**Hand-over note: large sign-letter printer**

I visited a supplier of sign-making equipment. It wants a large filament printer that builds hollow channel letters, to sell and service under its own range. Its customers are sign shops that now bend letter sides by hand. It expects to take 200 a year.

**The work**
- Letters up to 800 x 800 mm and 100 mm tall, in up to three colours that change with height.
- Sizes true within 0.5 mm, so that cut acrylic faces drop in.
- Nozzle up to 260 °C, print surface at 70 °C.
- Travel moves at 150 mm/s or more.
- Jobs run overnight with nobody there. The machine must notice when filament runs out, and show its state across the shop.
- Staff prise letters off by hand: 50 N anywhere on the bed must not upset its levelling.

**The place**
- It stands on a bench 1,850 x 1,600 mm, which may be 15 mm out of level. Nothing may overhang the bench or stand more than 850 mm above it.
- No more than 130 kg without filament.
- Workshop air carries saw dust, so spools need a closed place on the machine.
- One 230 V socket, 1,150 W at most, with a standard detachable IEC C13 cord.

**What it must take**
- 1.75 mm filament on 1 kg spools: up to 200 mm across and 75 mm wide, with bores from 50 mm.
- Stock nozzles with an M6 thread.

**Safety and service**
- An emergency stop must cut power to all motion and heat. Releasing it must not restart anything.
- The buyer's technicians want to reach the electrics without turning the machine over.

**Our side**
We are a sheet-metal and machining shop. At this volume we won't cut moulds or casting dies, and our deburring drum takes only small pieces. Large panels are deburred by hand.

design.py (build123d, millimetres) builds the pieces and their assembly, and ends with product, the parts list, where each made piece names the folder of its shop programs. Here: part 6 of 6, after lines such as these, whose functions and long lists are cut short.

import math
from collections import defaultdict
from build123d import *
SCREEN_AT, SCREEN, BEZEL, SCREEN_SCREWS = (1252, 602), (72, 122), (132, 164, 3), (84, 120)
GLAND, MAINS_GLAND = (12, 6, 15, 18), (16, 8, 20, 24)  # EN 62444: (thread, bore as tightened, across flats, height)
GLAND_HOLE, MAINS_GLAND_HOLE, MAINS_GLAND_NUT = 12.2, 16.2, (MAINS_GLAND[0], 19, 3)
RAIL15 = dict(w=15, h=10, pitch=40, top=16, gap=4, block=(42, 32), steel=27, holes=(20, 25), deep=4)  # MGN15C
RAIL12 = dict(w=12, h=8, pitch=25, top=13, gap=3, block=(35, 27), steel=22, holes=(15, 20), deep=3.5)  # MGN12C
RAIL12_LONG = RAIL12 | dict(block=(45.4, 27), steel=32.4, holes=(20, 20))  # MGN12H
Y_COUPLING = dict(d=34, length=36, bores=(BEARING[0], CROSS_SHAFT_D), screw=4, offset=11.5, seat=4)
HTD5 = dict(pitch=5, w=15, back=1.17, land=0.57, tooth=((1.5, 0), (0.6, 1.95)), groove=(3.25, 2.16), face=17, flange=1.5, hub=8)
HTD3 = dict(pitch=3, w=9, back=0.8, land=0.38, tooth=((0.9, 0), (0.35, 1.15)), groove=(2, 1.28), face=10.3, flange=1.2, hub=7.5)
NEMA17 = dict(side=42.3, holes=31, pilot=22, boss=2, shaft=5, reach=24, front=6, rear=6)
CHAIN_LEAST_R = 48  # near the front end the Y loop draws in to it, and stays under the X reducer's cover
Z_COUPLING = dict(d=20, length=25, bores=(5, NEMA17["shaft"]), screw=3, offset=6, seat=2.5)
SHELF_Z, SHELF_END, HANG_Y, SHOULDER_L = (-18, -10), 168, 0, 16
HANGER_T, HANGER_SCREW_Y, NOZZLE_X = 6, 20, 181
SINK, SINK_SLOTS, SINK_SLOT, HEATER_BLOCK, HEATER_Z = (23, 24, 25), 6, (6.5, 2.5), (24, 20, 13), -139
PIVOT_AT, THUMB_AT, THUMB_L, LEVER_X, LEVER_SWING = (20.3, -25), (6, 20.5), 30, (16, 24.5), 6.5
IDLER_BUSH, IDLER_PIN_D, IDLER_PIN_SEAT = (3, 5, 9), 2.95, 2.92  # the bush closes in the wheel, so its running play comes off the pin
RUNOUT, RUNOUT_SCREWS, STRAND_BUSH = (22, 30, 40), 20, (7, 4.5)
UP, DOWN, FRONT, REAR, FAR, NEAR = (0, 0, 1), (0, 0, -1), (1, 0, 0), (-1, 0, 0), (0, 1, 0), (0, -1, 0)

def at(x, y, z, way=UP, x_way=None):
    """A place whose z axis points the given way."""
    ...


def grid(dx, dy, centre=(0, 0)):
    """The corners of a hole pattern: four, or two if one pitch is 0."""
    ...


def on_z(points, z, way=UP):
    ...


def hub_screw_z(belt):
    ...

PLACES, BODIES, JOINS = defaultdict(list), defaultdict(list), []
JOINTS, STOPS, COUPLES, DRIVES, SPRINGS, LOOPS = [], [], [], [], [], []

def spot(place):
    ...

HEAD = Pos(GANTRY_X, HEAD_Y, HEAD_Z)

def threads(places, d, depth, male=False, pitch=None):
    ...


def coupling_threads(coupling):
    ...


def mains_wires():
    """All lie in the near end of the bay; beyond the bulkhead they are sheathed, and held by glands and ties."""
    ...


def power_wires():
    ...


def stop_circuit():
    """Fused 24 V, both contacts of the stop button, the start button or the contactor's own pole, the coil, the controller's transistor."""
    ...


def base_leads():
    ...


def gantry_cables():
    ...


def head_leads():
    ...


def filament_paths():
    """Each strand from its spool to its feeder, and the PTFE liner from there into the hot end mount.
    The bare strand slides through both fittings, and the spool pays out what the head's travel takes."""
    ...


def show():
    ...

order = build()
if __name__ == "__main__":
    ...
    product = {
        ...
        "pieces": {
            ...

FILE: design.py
            "Bed plate": {"folder": "bed_plate", "material": "aluminium 5052-H32", "finish": "#9c9f92 paint"},
            "Bed insulation": {"folder": "bed_insulation", "material": "felt", "finish": "grey felt"},
            "Y profile": {"folder": "y_profile", "material": "aluminium 6063-T6", "finish": "anodised aluminium"},
            "X profile": {"folder": "x_profile", "material": "aluminium 6063-T6", "finish": "anodised aluminium"},
            "End stop": {"folder": "end_stop", "material": "mild steel S235", "finish": "zinc steel"},
            "Carriage": {"folder": "carriage", "material": "aluminium 6063-T6", "finish": "anodised aluminium"},
            "Belt clamp": {"folder": "belt_clamp", "material": "aluminium 6061-T6", "finish": "aluminium"},
            "Drive block": {"folder": "drive_block", "material": "aluminium 6061-T6", "finish": "anodised aluminium"},
            "Idler block": {"folder": "idler_block", "material": "aluminium 6061-T6", "finish": "#a3a19e paint"},
            "Idler fork": {"folder": "idler_fork", "material": "aluminium 6061-T6", "finish": "aluminium"},
            "Pulley shaft": {"folder": "pulley_shaft", "material": "steel C45", "finish": "blackened steel"},
            "Through shaft": {"folder": "through_shaft", "material": "steel C45", "finish": "blackened steel"},
            "Cross shaft": {"folder": "cross_shaft", "material": "steel C45", "finish": "zinc steel"},
            "Reducer plate": {"folder": "reducer_plate", "material": "aluminium 6061-T6", "finish": "anodised aluminium"},
            "Reducer cover": {"folder": "reducer_cover", "material": "steel DC01", "finish": "#625e5e paint"},
            "Module shoe": {"folder": "module_shoe", "material": "mild steel S235", "finish": "blackened steel"},
            "Y toe clamp": {"folder": "y_toe_clamp", "material": "aluminium 6063-T6", "finish": "anodised aluminium"},
            "X toe clamp": {"folder": "x_toe_clamp", "material": "aluminium 6063-T6", "finish": "anodised aluminium"},
            "Gantry adapter": {"folder": "gantry_adapter", "material": "aluminium 6061-T6", "finish": "anodised aluminium"},
            "Sensor flag": {"folder": "sensor_flag", "material": "steel DC01", "finish": "zinc steel"},
            "Y chain bracket": {"folder": "y_chain_bracket", "material": "aluminium 6061-T6", "finish": "#2c2b2d paint"},

            "X chain bracket": {"folder": "x_chain_bracket", "material": "aluminium 6061-T6", "finish": "#2c2b2d paint"},
            "Chain tray": {"folder": "chain_tray", "material": "steel DC01", "finish": "#2c2b2d paint"},
            "Saddle": {"folder": "saddle", "material": "aluminium 6061-T6", "finish": "anodised aluminium"},
            "Z column": {"folder": "z_column", "material": "aluminium 6061-T6", "finish": "anodised aluminium"},
            "Z motor plate": {"folder": "z_motor_plate", "material": "aluminium 6061-T6", "finish": "anodised aluminium"},
            "Slide plate": {"folder": "slide_plate", "material": "aluminium 6061-T6", "finish": "anodised aluminium"},
            "Nut block": {"folder": "nut_block", "material": "aluminium 6061-T6", "finish": "anodised aluminium"},
            "Slide cap": {"folder": "slide_cap", "material": "aluminium 6061-T6", "finish": "anodised aluminium"},
            "Head plate": {"folder": "head_plate", "material": "aluminium 6061-T6", "finish": "anodised aluminium"},
            "Hanger": {"folder": "hanger", "material": "aluminium 6061-T6", "finish": "anodised aluminium"},
            "Hot end mount": {"folder": "hot_end_mount", "material": "aluminium 6061-T6", "finish": "anodised aluminium"},
            "Junction": {"folder": "junction", "material": "PA12", "finish": "white plastic"},
            "Heat sink": {"folder": "heat_sink", "material": "aluminium 6061-T6", "finish": "aluminium"},
            "Heater block": {"folder": "heater_block", "material": "aluminium 6061-T6", "finish": "aluminium"},
            "Feeder tray": {"folder": "feeder_tray", "material": "mild steel S235", "finish": "#2c2b2d paint"},
            "Fan duct": {"folder": "fan_duct", "material": "PA12", "finish": "black plastic"},
            "Feeder riser": {"folder": "feeder_riser", "material": "PA12", "finish": "black plastic"},
            "Feeder case": {"folder": "feeder_case", "material": "PA12", "finish": "black plastic"},
            "Feeder body": {"folder": "feeder_body", "material": "PA12", "finish": "black plastic"},
            "Feeder lever": {"folder": "feeder_lever", "material": "PA12", "finish": "black plastic"},
            "Pinion": {"folder": "pinion", "material": "steel C45", "finish": "blackened steel"},
            "Feed gear": {"folder": "feed_gear", "material": "brass C360", "finish": "brass"},
            "Feed wheel": {"folder": "feed_wheel", "material": "alloy steel 42CrMo4", "finish": "blackened steel"},
            "Feeder spring": {"folder": "feeder_spring", "material": "spring steel", "finish": "steel"},
            "Hood": {"folder": "hood", "material": "aluminium 5052-H32", "finish": "#2c2b2d paint"},
            "Outlet plate": {"folder": "outlet_plate", "material": "aluminium 5052-H32", "finish": "#2c2b2d paint"},
            "Guide arm": {"folder": "guide_arm", "material": "mild steel S235", "finish": "#2c2b2d paint"},
            "Spool stand": {"folder": "spool_stand", "material": "mild steel S235", "finish": "#2c2b2d paint"},
            "Roof rib": {"folder": "roof_rib", "material": "mild steel S235", "finish": "#2c2b2d paint"},
            "Cabinet shell": {"folder": "cabinet_shell", "material": "steel DC01", "finish": "#2c2b2d paint"},
            "Cabinet doubler": {"folder": "cabinet_doubler", "material": "mild steel S235", "finish": "#2c2b2d paint"},
            "Cabinet floor": {"folder": "cabinet_floor", "material": "steel DC01", "finish": "#2c2b2d paint"},
            "Cabinet roof": {"folder": "cabinet_roof", "material": "steel DC01", "finish": "#2c2b2d paint"},
            "Cabinet door": {"folder": "cabinet_door", "material": "steel DC01", "finish": "#2c2b2d paint"},
            "Door pull": {"folder": "door_pull", "material": "mild steel S235", "finish": "#2c2b2d paint"},
            "Catch bracket": {"folder": "catch_bracket", "material": "steel DC01", "finish": "#2c2b2d paint"},
            "Deck lid": {"folder": "deck_lid", "material": "steel DC01", "finish": "#2c2b2d paint"},
            "Spindle": {"folder": "spindle", "material": "acetal (POM)", "finish": "white plastic"},
            "Post foot": {"folder": "post_foot", "material": "aluminium 6061-T6", "finish": "anodised aluminium"},
            "Guide post": {"folder": "guide_post", "material": "stainless steel 304", "finish": "stainless steel"},
            "Crossbar": {"folder": "crossbar", "material": "stainless steel 304", "finish": "stainless steel"},
            "Cap screw M3x8": {"bought": "ISO4762 M3x8"},
            "Cap screw M3x10": {"bought": "ISO4762 M3x10"},
            "Cap screw M3x12": {"bought": "ISO4762 M3x12"},
            "Cap screw M3x20": {"bought": "ISO4762 M3x20"},
            "Cap screw M3x25": {"bought": "ISO4762 M3x25"},
            "Cap screw M3x30": {"bought": "ISO4762 M3x30"},
            "Cap screw M3x40": {"bought": "ISO4762 M3x40"},
            "Cap screw M4x8": {"bought": "ISO4762 M4x8"},
            "Cap screw M4x12": {"bought": "ISO4762 M4x12"},
            "Cap screw M4x16": {"bought": "ISO4762 M4x16"},
            "Cap screw M4x20": {"bought": "ISO4762 M4x20"},
            "Cap screw M5x12": {"bought": "ISO4762 M5x12", "finish": "blackened steel"},
            "Cap screw M5x16": {"bought": "ISO4762 M5x16"},
            "Cap screw M5x20": {"bought": "ISO4762 M5x20"},
            "Cap screw M5x60": {"bought": "ISO4762 M5x60"},
            "Cap screw M5x80": {"bought": "ISO4762 M5x80"},
            "Cap screw M6x20": {"bought": "ISO4762 M6x20"},
            "Button screw M3x5": {"bought": "ISO7380 M3x5", "finish": "blackened steel"},
            "Button screw M3x6": {"bought": "ISO7380 M3x6", "finish": "blackened steel"},
            "Button screw M3x8": {"bought": "ISO7380 M3x8", "finish": "blackened steel"},
            "Button screw M3x10": {"bought": "ISO7380 M3x10", "finish": "blackened steel"},
            "Button screw M4x5": {"bought": "ISO7380 M4x5", "finish": "blackened steel"},
            "Button screw M4x8": {"bought": "ISO7380 M4x8", "finish": "blackened steel"},
            "Button screw M4x10": {"bought": "ISO7380 M4x10", "finish": "blackened steel"},
            "Button screw M4x30": {"bought": "ISO7380 M4x30", "finish": "blackened steel"},
            "Button screw M6x12": {"bought": "ISO7380 M6x12", "finish": "blackened steel"},
            "Countersunk screw M4x8": {"bought": "ISO10642 M4x8"},
            "Countersunk screw M4x10": {"bought": "ISO10642 M4x10"},
            "Countersunk screw M4x60": {"bought": "ISO10642 M4x60"},
            "Countersunk screw M5x12": {"bought": "ISO10642 M5x12"},
            "Set screw M3x3": {"bought": "ISO4026 M3x3"},
            "Set screw M3x4": {"bought": "ISO4026 M3x4"},
            "Set screw M4x6": {"bought": "ISO4026 M4x6"},
            "Set screw M5x10": {"bought": "ISO4026 M5x10"},
            "Set screw M6x12": {"bought": "ISO4026 M6x12"},
            "Tapping screw 4.2": {"bought": "TAPPING 4.2x9.5"},
            "Tapping screw 2.9": {"bought": "TAPPING 2.9x16"},
            "Nut M4": {"bought": "ISO4032 M4"},
            "Nut M12": {"bought": "ISO4032 M12"},
            "Thin nut M12": {"bought": "ISO4035 M12"},
            "Gland nut": {"bought": "ISO4035 M12x1.5"},
            "Sensor nut": {"bought": "ISO4035 M8x1"},
            "Square nut M3": {"bought": "square nut DIN 562 M3", "material": "steel", "finish": "zinc steel", "grams": 0.35, "threads": threads([Pos(0, 0, 1.8)], 3, 1.8)},
            "Clinch nut M4": {"bought": "CLINCH M4"},
            "Standoff": {"bought": "STANDOFF M3x8"},
            "Insert M3": {"bought": "INSERT M3x5"},
            "Shoulder screw": {"bought": "shoulder screw 5 x 16, M4", "material": "steel", "finish": "blackened steel", "grams": 5, "threads": threads([Pos(0, 0, -SHOULDER_L)], 4, 8, True)},
            "Thumbscrew": {"bought": "knurled thumb screw M3 x 30", "material": "steel", "finish": "black plastic", "grams": 3, "threads": threads([Pos(0, 0, -10)], 3, THUMB_L - 10, True)},
            "Idler axle": {"bought": "ISO2338 10x36"},
            "Dowel 4x12": {"bought": "ISO2338 4x12"},
            "Feed shaft": {"bought": "ISO2338 5x24"},
            "Idler pin": {"bought": f"dowel pin {IDLER_PIN_D} x 15, hardened and ground to +0.005 / 0", "material": "bearing steel", "finish": "ground steel", "grams": 0.8},
            "Pivot pin": {"bought": "pin 3 x 24 with one knurled end", "material": "steel", "finish": "steel", "grams": 1.3},
            "Bearing outer ring": {"bought": "BEARING 6000"},
            "Bearing inner ring": {"bought": "BEARING 6000"},
            "Feed bearing outer ring": {"bought": "miniature ball bearing MR85, 5 x 8 x 2.5", "material": "bearing steel", "finish": "steel", "grams": 0.25},
            "Feed bearing inner ring": {"bought": "miniature ball bearing MR85, 5 x 8 x 2.5", "material": "bearing steel", "finish": "steel", "grams": 0.15},
            "Idler bush": {"bought": "oil-filled sintered bronze bush 3 x 5 x 9", "material": "sintered bronze", "finish": "brass", "grams": 0.75},
            "Grommet": {"bought": "rubber grommet 12 x 8, 1.5 mm panel", "material": "rubber", "finish": "black rubber", "grams": 0.8, "flexible": True},
            "Large grommet": {"bought": "rubber grommet 35 x 28, 1.5 mm panel", "material": "rubber", "finish": "black rubber", "grams": 3.3, "flexible": True},
            "Edge guard": {"bought": "grommet strip for 1.5 mm sheet, 510 long", "material": "rubber", "finish": "black rubber", "grams": 4, "flexible": True},
            "Short edge guard": {"bought": "grommet strip for 1.5 mm sheet, 290 long", "material": "rubber", "finish": "black rubber", "grams": 2.3, "flexible": True},
            "Cable tie": {"bought": "push-mount cable tie 4.8 wide, for a hole of 5", "material": "PA6", "finish": "black plastic", "grams": 0.7, "flexible": True},
            "Filament bush": {"bought": "nylon snap bush 7 x 4.5, 3 mm panel", "material": "PA6", "finish": "black plastic", "grams": 0.3, "flexible": True},
            "Buffer": {"bought": "rubber bumper 12 x 12 with steel bush", "material": "rubber", "finish": "black rubber", "grams": 2},
            "Foot": {"bought": "levelling foot M12 x 70, base 76, rubber pad, 500 kg", "material": "steel", "finish": "chrome", "grams": 230, "threads": threads([Pos(0, 0, 104)], 12, 68, True)},
            "Foot pad": {"bought": "levelling foot M12 x 70, base 76, rubber pad, 500 kg", "material": "rubber", "finish": "black rubber", "grams": 25},
            "Module rail": {"bought": "profile rail and carriage miniature 15, standard, 920 long, 4.61 kN", "material": "bearing steel", "finish": "ground steel", "grams": 975},
            "Module block": {"bought": "profile rail and carriage miniature 15, standard, 920 long, 4.61 kN", "material": "bearing steel", "finish": "ground steel", "grams": 59, "threads": threads(on_z(grid(*RAIL15["holes"]), RAIL15["top"]), 3, RAIL15["deep"])},
            "Z rail": {"bought": "profile rail and carriage miniature 12, standard, 250 long, 2.84 kN", "material": "bearing steel", "finish": "ground steel", "grams": 162},
            "Z block": {"bought": "profile rail and carriage miniature 12, standard, 250 long, 2.84 kN", "material": "bearing steel", "finish": "ground steel", "grams": 34, "threads": threads(on_z(grid(*RAIL12["holes"]), RAIL12["top"]), 3, RAIL12["deep"])},
            "Float rail": {"bought": "profile rail and carriage miniature 12, long, 65 long, 3.72 kN", "material": "bearing steel", "finish": "ground steel", "grams": 42},
            "Float block": {"bought": "profile rail and carriage miniature 12, long, 65 long, 3.72 kN", "material": "bearing steel", "finish": "ground steel", "grams": 54, "threads": threads(on_z(grid(*RAIL12_LONG["holes"]), RAIL12_LONG["top"]), 3, RAIL12_LONG["deep"])},
            "Y belt": {"bought": "timing belt HTD 5M, 15 wide, steel cords, 2245 long", "material": "rubber", "finish": "#b4b8c0 plastic", "grams": 135, "flexible": True},
            "X belt": {"bought": "timing belt HTD 5M, 15 wide, steel cords, 2655 long", "material": "rubber", "finish": "black rubber", "grams": 160, "flexible": True},
            "Reducer belt": {"bought": "timing belt HTD 3M, 9 wide, endless, 237 long, 79 teeth", "material": "rubber", "finish": "black rubber", "grams": 4.7, "flexible": True},
            "Drive pulley": {"bought": "flanged toothed pulley 5M, 20 teeth, 15 wide, bore 10, one set screw", "material": "aluminium 6061", "finish": "aluminium", "grams": 41, "threads": threads([at(11.5, 0, hub_screw_z(HTD5), FRONT)], 4, 6.5)},
            "Idler pulley": {"bought": "flanged toothed idler pulley 5M, 20 teeth, 15 wide, on two ball bearings, bore 10", "material": "aluminium 6061", "finish": "aluminium", "grams": 30},
            "Idler hub": {"bought": "flanged toothed idler pulley 5M, 20 teeth, 15 wide, on two ball bearings, bore 10", "material": "bearing steel", "finish": "steel", "grams": 16},
            "Motor pulley": {"bought": "flanged toothed pulley 3M, 24 teeth, 9 wide, bore 8, one set screw", "material": "aluminium 6061", "finish": "aluminium", "grams": 15, "threads": threads([at(9, 0, hub_screw_z(HTD3), FRONT)], 4, 5)},
            "Reducer pulley": {"bought": "flanged toothed pulley 3M, 48 teeth, 9 wide, bore 10, one set screw", "material": "aluminium 6061", "finish": "aluminium", "grams": 66, "threads": threads([at(16.5, 0, hub_screw_z(HTD3), FRONT)], 5, 11.5)},
            "Axis motor caps": {"bought": "NEMA stepper motor 23, 56 x 76, D shaft 8, 1.9 N m, 2.8 A", "material": "die-cast aluminium", "finish": "aluminium", "grams": 106},
            "Axis motor stator": {"bought": "NEMA stepper motor 23, 56 x 76, D shaft 8, 1.9 N m, 2.8 A", "material": "laminated steel", "finish": "#2b2420 paint", "grams": 660},
            "Axis motor rotor": {"bought": "NEMA stepper motor 23, 56 x 76, D shaft 8, 1.9 N m, 2.8 A", "material": "steel", "finish": "ground steel", "grams": 285},
            "Z motor caps": {"bought": "NEMA stepper motor 17, 42 x 40, D shaft 5, 0.42 N m, 1.7 A", "material": "die-cast aluminium", "finish": "aluminium", "grams": 53, "threads": threads(on_z(grid(NEMA17["holes"], NEMA17["holes"]), 0), 3, 4.5)},
            "Z motor stator": {"bought": "NEMA stepper motor 17, 42 x 40, D shaft 5, 0.42 N m, 1.7 A", "material": "laminated steel", "finish": "#2b2420 paint", "grams": 165},
            "Z motor rotor": {"bought": "NEMA stepper motor 17, 42 x 40, D shaft 5, 0.42 N m, 1.7 A", "material": "steel", "finish": "ground steel", "grams": 62},
            "Feed motor caps": {"bought": "NEMA stepper motor 17, 42 x 20, D shaft 5, 0.14 N m, 1 A", "material": "die-cast aluminium", "finish": "aluminium", "grams": 45, "threads": threads(on_z(grid(NEMA17["holes"], NEMA17["holes"]), 0), 3, 4.5)},
            "Feed motor stator": {"bought": "NEMA stepper motor 17, 42 x 20, D shaft 5, 0.14 N m, 1 A", "material": "laminated steel", "finish": "#2b2420 paint", "grams": 70},
            "Feed motor rotor": {"bought": "NEMA stepper motor 17, 42 x 20, D shaft 5, 0.14 N m, 1 A", "material": "steel", "finish": "ground steel", "grams": 25},
            "Y coupling": {"bought": "rigid clamp coupling 34 x 36, bores 10 and 14", "material": "aluminium 7075", "finish": "aluminium", "grams": 72, "threads": coupling_threads(Y_COUPLING)},
            "Z coupling": {"bought": "rigid clamp coupling 20 x 25, bores 5 and 5", "material": "aluminium 7075", "finish": "aluminium", "grams": 18, "threads": coupling_threads(Z_COUPLING)},
            "Lead screw": {"bought": "lead screw Tr8 x 2, end journal 5 x 12, with brass flange nut", "material": "stainless steel 304", "finish": "stainless steel", "grams": 78},
            "Lead nut": {"bought": "lead screw Tr8 x 2, end journal 5 x 12, with brass flange nut", "material": "brass", "finish": "brass", "grams": 14},
            "Chain link": {"bought": f"cable drag chain 20 x 40, pitch 21, R{CHAIN_LEAST_R}, closed back", "material": "PA6", "finish": "black plastic", "grams": 5.5},
            "Chain end": {"bought": f"cable drag chain 20 x 40, pitch 21, R{CHAIN_LEAST_R}, closed back", "material": "PA6", "finish": "black plastic", "grams": 4},
            "Inner chain end": {"bought": f"cable drag chain 20 x 40, pitch 21, R{CHAIN_LEAST_R}, closed back", "material": "PA6", "finish": "black plastic", "grams": 4},
            "Glass": {"bought": "toughened glass 868 x 890 x 6, edges ground", "material": "glass", "finish": "clear", "grams": 11590},
            "Bed seal": {"bought": "self-adhesive soft EPDM sponge strip 4 x 12, one edge bevelled, 3.5 m", "material": "rubber", "finish": "black rubber", "grams": 22},
            "Heater mat": {"bought": "silicone heating mat 230 V 800 W with thermistor, thermostat and thermal fuse", "material": "silicone", "finish": "#c8502a plastic", "grams": 1400},
            "Screen board": {"bought": "touch screen module 5 inch, 5 V 2 W, serial", "material": "FR4", "finish": "green plastic", "grams": 60, "threads": threads(on_z(grid(*SCREEN_SCREWS), 0), 3, 7.6)},
            "Screen": {"bought": "touch screen module 5 inch, 5 V 2 W, serial", "material": "PC", "finish": "#8e8f8c plastic", "grams": 90},
            "USB socket": {"bought": "USB A panel socket 22 mm", "material": "PA6", "finish": "black plastic", "grams": 10, "threads": threads([Location()], 22, 22, True, 1)},
            "USB socket nut": {"bought": "USB A panel socket 22 mm", "material": "PA6", "finish": "black plastic", "grams": 1, "threads": threads([Pos(0, 0, 3)], 22, 3, False, 1)},
            "Cable gland": {"bought": "brass cable gland M12 x 1.5, long thread, for 3 to 6.5 mm", "material": "brass", "finish": "nickel", "grams": 11, "threads": threads([Location()], 12, 10, True, 1.5)},
            "Mains gland": {"bought": "brass cable gland M16 x 1.5, long thread, for 4.5 to 10 mm", "material": "brass", "finish": "nickel", "grams": 24, "threads": threads([Location()], MAINS_GLAND[0], 10, True, 1.5)},
            "Mains gland nut": {"bought": "brass gland lock nut M16 x 1.5", "material": "brass", "finish": "nickel", "grams": 3, "threads": threads([at(0, 0, 0, DOWN)], MAINS_GLAND[0], MAINS_GLAND_NUT[2], pitch=1.5)},
            "Stepper driver": {"bought": "digital stepper driver 20 to 50 V, 4.2 A", "material": "aluminium", "finish": "black paint", "grams": 280},
            "Contactor": {"bought": "contactor 3 poles 16 A, coil 24 V DC with diode", "material": "PA6-GF30 V0", "finish": "grey plastic", "grams": 190},
            "Terminal strip": {"bought": "covered terminal strip 4 poles, 250 V 15 A", "material": "PA6-GF30 V0", "finish": "black plastic", "grams": 45},
            "Line filter": {"bought": "mains filter 250 V 10 A", "material": "steel", "finish": "nickel", "grams": 110},
            "Wiring duct": {"bought": "slotted wiring duct 40 x 80 with cover, 880 long", "material": "PVC", "finish": "grey plastic", "grams": 255},
            "Wiring duct cover": {"bought": "slotted wiring duct 40 x 80 with cover, 880 long", "material": "PVC", "finish": "grey plastic", "grams": 75},
            "Earth lug": {"bought": "toothed ring terminal M4, earth", "material": "copper", "finish": "tin", "grams": 0.45},
            "Limit sensor": {"bought": "inductive limit sensor 24 V NPN, flat, 4 mm range", "material": "PBT-GF30", "finish": "black plastic", "grams": 12},
            "Barrel sensor": {"bought": "inductive sensor M8 x 1, 24 V NPN, 2 mm range on all metals (factor 1)", "material": "brass", "finish": "nickel", "grams": 14, "threads": threads([Pos(0, 0, 36)], 8, 36, True, 1)},
            "Heat break": {"bought": "heat break, plain shank 7, M6 end, bore 2, coned inlet", "material": "stainless steel 304", "finish": "stainless steel", "grams": 10, "threads": threads([Pos(0, 0, HEATER_Z + HEATER_BLOCK[2])], 6, 6, True)},
            "Nozzle": {"bought": "printer nozzle M6, 0.6 mm", "material": "brass", "finish": "brass", "grams": 2.5, "threads": threads([Pos(0, 0, 7)], 6, 7, True)},
            "Heater sock": {"bought": "silicone sock for a heater block 24 x 20 x 13, 300 C", "material": "silicone", "finish": "black rubber", "grams": 3},
            "Heater cartridge": {"bought": "cartridge heater 6 x 20, 24 V 50 W", "material": "stainless steel 304", "finish": "stainless steel", "grams": 4},
            "Thermistor": {"bought": "thermistor cartridge 100 k, 3 x 20", "material": "copper", "finish": "nickel", "grams": 1},
            "Collet": {"bought": "press-in tube collet 4 mm", "material": "acetal (POM)", "finish": "#2a7fb8 plastic", "grams": 0.3},
            "Tower body": {"bought": "signal tower 24 V 2 W, red and green", "material": "PC", "finish": "white plastic", "grams": 60, "threads": threads([Location()], 12, 12, True)},
            "Green lens": {"bought": "signal tower 24 V 2 W, red and green", "material": "PC", "finish": "#0c7a48 plastic", "grams": 7},
            "Red lens": {"bought": "signal tower 24 V 2 W, red and green", "material": "PC", "finish": "#c01818 plastic", "grams": 7},
            "Trunk connector": {"bought": "multipole connector 32 ways 5 A, with hood", "material": "PA6", "finish": "#8d9096 plastic", "grams": 60, "threads": threads(on_z(grid(0, 50, (-5, 0)), 0, DOWN), 3, 6)},
            "Run-out sensor": {"bought": "filament run-out sensor 1.75 mm", "material": "ABS", "finish": "black plastic", "grams": 22, "threads": threads([Pos(0, 0, RUNOUT[2])], 6, 6)},
            "Pulley block": {"bought": "swivel pulley block, sheave 20", "material": "stainless steel 304", "finish": "stainless steel", "grams": 30, "threads": threads([Pos(0, 0, 7.5)], 3, 3.5)},
            "Sheave": {"bought": "swivel pulley block, sheave 20", "material": "stainless steel 304", "finish": "stainless steel", "grams": 14},
            "Spool": {"bought": "spool of 1.75 mm filament, 1 kg", "material": "PLA", "finish": "#d8c53a plastic", "grams": 1200, "prop": True},
            "Hinge pin leaf": {"bought": "weld-on lift-off hinge 10 x 60", "material": "mild steel S235", "finish": "#2c2b2d paint", "grams": 33},
            "Hinge socket leaf": {"bought": "weld-on lift-off hinge 10 x 60", "material": "mild steel S235", "finish": "#2c2b2d paint", "grams": 20},
            "Door magnet": {"bought": "MAGNET 12x12"},
            "Fan frame": {"bought": "axial fan 120 x 120 x 25, 24 V, 135 m3/h", "material": "pbt, glass-filled", "finish": "black plastic", "grams": 101.5},
            "Fan rotor": {"bought": "axial fan 120 x 120 x 25, 24 V, 135 m3/h", "material": "pbt, glass-filled, on a steel ring magnet", "finish": "dark grey plastic", "grams": 70.0},
            "Fan leads": {"bought": "axial fan 120 x 120 x 25, 24 V, 135 m3/h", "material": "copper wire in pvc", "finish": "red and black plastic", "grams": 0.18},
            "Head fan frame": {"bought": "axial fan 30 x 30 x 10, 24 V, 7 m3/h", "material": "pbt, glass-filled", "finish": "black plastic", "grams": 5.2},
            "Head fan rotor": {"bought": "axial fan 30 x 30 x 10, 24 V, 7 m3/h", "material": "pbt, glass-filled, on a steel ring magnet", "finish": "dark grey plastic", "grams": 3.6},
            "Head fan leads": {"bought": "axial fan 30 x 30 x 10, 24 V, 7 m3/h", "material": "copper wire in pvc", "finish": "red and black plastic", "grams": 0.17, "flexible": True},
            "Power supply": {"bought": "enclosed power supply 24 V 350 W, 14.6 A, 215 x 115 x 30", "material": "aluminium", "finish": "aluminium", "grams": 760, "threads": [{"male": False, "d": 4, "pitch": 0.7, "from": [-75.0, -25.0, 0.0], "to": [-75.0, -25.0, 4.0]}, {"male": False, "d": 4, "pitch": 0.7, "from": [-75.0, 25.0, 0.0], "to": [-75.0, 25.0, 4.0]}, {"male": False, "d": 4, "pitch": 0.7, "from": [75.0, -25.0, 0.0], "to": [75.0, -25.0, 4.0]}, {"male": False, "d": 4, "pitch": 0.7, "from": [75.0, 25.0, 0.0], "to": [75.0, 25.0, 4.0]}]},
            "Terminal cover": {"bought": "enclosed power supply 24 V 350 W, 14.6 A, 215 x 115 x 30", "material": "pc", "finish": "clear", "grams": 2.6},
            "Bed relay base": {"bought": "solid state relay 25 A, 24 to 380 V AC, control 3 to 32 V DC", "material": "aluminium", "finish": "aluminium", "grams": 20.5},
            "Bed relay body": {"bought": "solid state relay 25 A, 24 to 380 V AC, control 3 to 32 V DC", "material": "white plastic, potted", "finish": "white plastic", "grams": 75},
            "Bed relay terminals": {"bought": "solid state relay 25 A, 24 to 380 V AC, control 3 to 32 V DC", "material": "brass, nickel plated", "finish": "nickel", "grams": 7.6},
            "Bed relay lamp": {"bought": "solid state relay 25 A, 24 to 380 V AC, control 3 to 32 V DC", "material": "clear red plastic", "finish": "red plastic", "grams": 0.01},
            "Bed relay cover": {"bought": "clip-on finger cover for a solid state relay", "material": "pc", "finish": "clear", "grams": 4, "flexible": True},
            "Mains inlet": {"bought": "IEC appliance inlet with switch and fuse T6.3 A, C14, 10 A, snap-in, 1.5 mm", "material": "pa6", "finish": "black plastic", "grams": 27},
            "Mains rocker": {"bought": "IEC appliance inlet with switch and fuse T6.3 A, C14, 10 A, snap-in, 1.5 mm", "material": "pc", "finish": "red plastic", "grams": 1.5},
            "Power switch head": {"bought": "panel selector switch 22 mm, 2 positions, maintained, 1 NO", "material": "pa6", "finish": "chrome", "grams": 12, "threads": [{"male": True, "d": 22, "pitch": 1.5, "from": [0.0, 0.0, -2.0], "to": [0.0, 0.0, -16.0]}]},
            "Power switch nut": {"bought": "panel selector switch 22 mm, 2 positions, maintained, 1 NO", "material": "pa6", "finish": "grey plastic", "grams": 2.5, "threads": [{"male": False, "d": 22, "pitch": 1.5, "from": [0.0, 0.0, -2.0], "to": [0.0, 0.0, -6.87]}]},
            "Power switch handle": {"bought": "panel selector switch 22 mm, 2 positions, maintained, 1 NO", "material": "pa6", "finish": "black plastic", "grams": 7},
            "Power switch contacts": {"bought": "panel selector switch 22 mm, 2 positions, maintained, 1 NO", "material": "pa6", "finish": "grey plastic", "grams": 20},
            "Start button body": {"bought": "panel push button 22 mm, momentary, flush, 5 A", "material": "stainless steel 304", "finish": "stainless steel", "grams": 28.8, "threads": [{"male": True, "d": 22, "pitch": 1, "from": [0.0, 0.0, 0.0], "to": [0.0, 0.0, -16.0]}]},
            "Start button cap": {"bought": "panel push button 22 mm, momentary, flush, 5 A", "material": "stainless steel 304", "finish": "stainless steel", "grams": 4.8},
            "Start button nut": {"bought": "panel push button 22 mm, momentary, flush, 5 A", "material": "nickel brass", "finish": "nickel", "grams": 5.0, "threads": [{"male": False, "d": 22, "pitch": 1, "from": [0.0, 0.0, -2.0], "to": [0.0, 0.0, -5.0]}]},
            "Stop button body": {"bought": "emergency stop button 22 mm, 40 mm head, twist release, 2 NC", "material": "pa6", "finish": "black plastic", "grams": 14, "threads": [{"male": True, "d": 22, "pitch": 1.5, "from": [0.0, 0.0, -13.0], "to": [0.0, 0.0, -0.5]}]},
            "Stop button head": {"bought": "emergency stop button 22 mm, 40 mm head, twist release, 2 NC", "material": "pa6", "finish": "red plastic", "grams": 14},
            "Stop button nut": {"bought": "emergency stop button 22 mm, 40 mm head, twist release, 2 NC", "material": "pa6", "finish": "grey plastic", "grams": 4, "threads": [{"male": False, "d": 22, "pitch": 1.5, "from": [0.0, 0.0, -8.122], "to": [0.0, 0.0, -2.024]}]},
            "Stop button contacts": {"bought": "emergency stop button 22 mm, 40 mm head, twist release, 2 NC", "material": "pa6", "finish": "grey plastic", "grams": 28},
            "Tube fitting": {"bought": "PTFE tube coupler PC4-M6", "material": "brass", "finish": "brass", "grams": 7, "threads": threads([Location()], 6, 5, True)},
            "Circlip": {"bought": "shaft circlip DIN 471 10 x 1, groove 9.6 x 1.1", "material": "spring steel", "finish": "blackened spring steel", "grams": 0.427},
        },
        "bodies": dict(BODIES),
        "joins": JOINS,
        "joints": JOINTS,
        "stops": STOPS,
        "couples": COUPLES,
        "springs": SPRINGS,
        "drives": DRIVES,
        "loops": LOOPS,
        "tools": [{"on": "Nozzle-1", "at": spot(HEAD * Pos(NOZZLE_X, 0, HEATER_Z - 6)), "payload_kg": 0.5}],
        # Rails: 230 V, 6.3 A fuse in the inlet, filter, power switch, terminal strip; 1.5 mm2 cores. The detachable mains cord is left out
        #   Earth: a stud each on the base, the bed plate, the tray and the deck lid; 0 V is bonded to it at the supply.
        #   24 V, 14.6 A from the supply: controller, fans 0.4 A, sensors and tower 0.2 A, contactor coil 0.2 A.
        #   24 V for the drives and the hot end, 9 A at most, and 230 V for the bed, both through the contactor.
        #   The start button pulls the contactor in and its third pole holds it; the stop button drops it, and so does the controller on a runaway.
        #   5 V, 1 A from the controller's converter: processor, screen, the drivers' inputs.
        # Y motor, 2.8 A: driver 1 (4.2 A), through the near housing. X motor, 2.8 A: driver 2, through the Y chain.
        # Z motor, 1.7 A, and three feed motors, 1 A: DRV8825 modules (2.2 A) on the controller; trunk A, 16 cores, both chains, head board.
        # Hot end heater 2.1 A, part fan and tower: transistors on the controller; trunk B, 14 ways, which also has the sink fan, thermistor, probe and Z home.
        # Bed heater, 3.5 A: solid state relay. Bed thermistor, X home, Y home, Y end, run-out loop, contactor coil, screen, case fan: a plug each.
        "cables": mains_wires() + power_wires() + stop_circuit() + base_leads() + gantry_cables() + head_leads() + filament_paths(),
        "order": order,
        "show": show(),
        "carries": [{"on": ["Glass-1"], "newtons": 50}],
        "spec": {
            "grams": 105000,
            "volts": 230, "watts": 1150, "hot": {"Heater cartridge-1": 260, "Heater mat-1": 80},
        },
    }
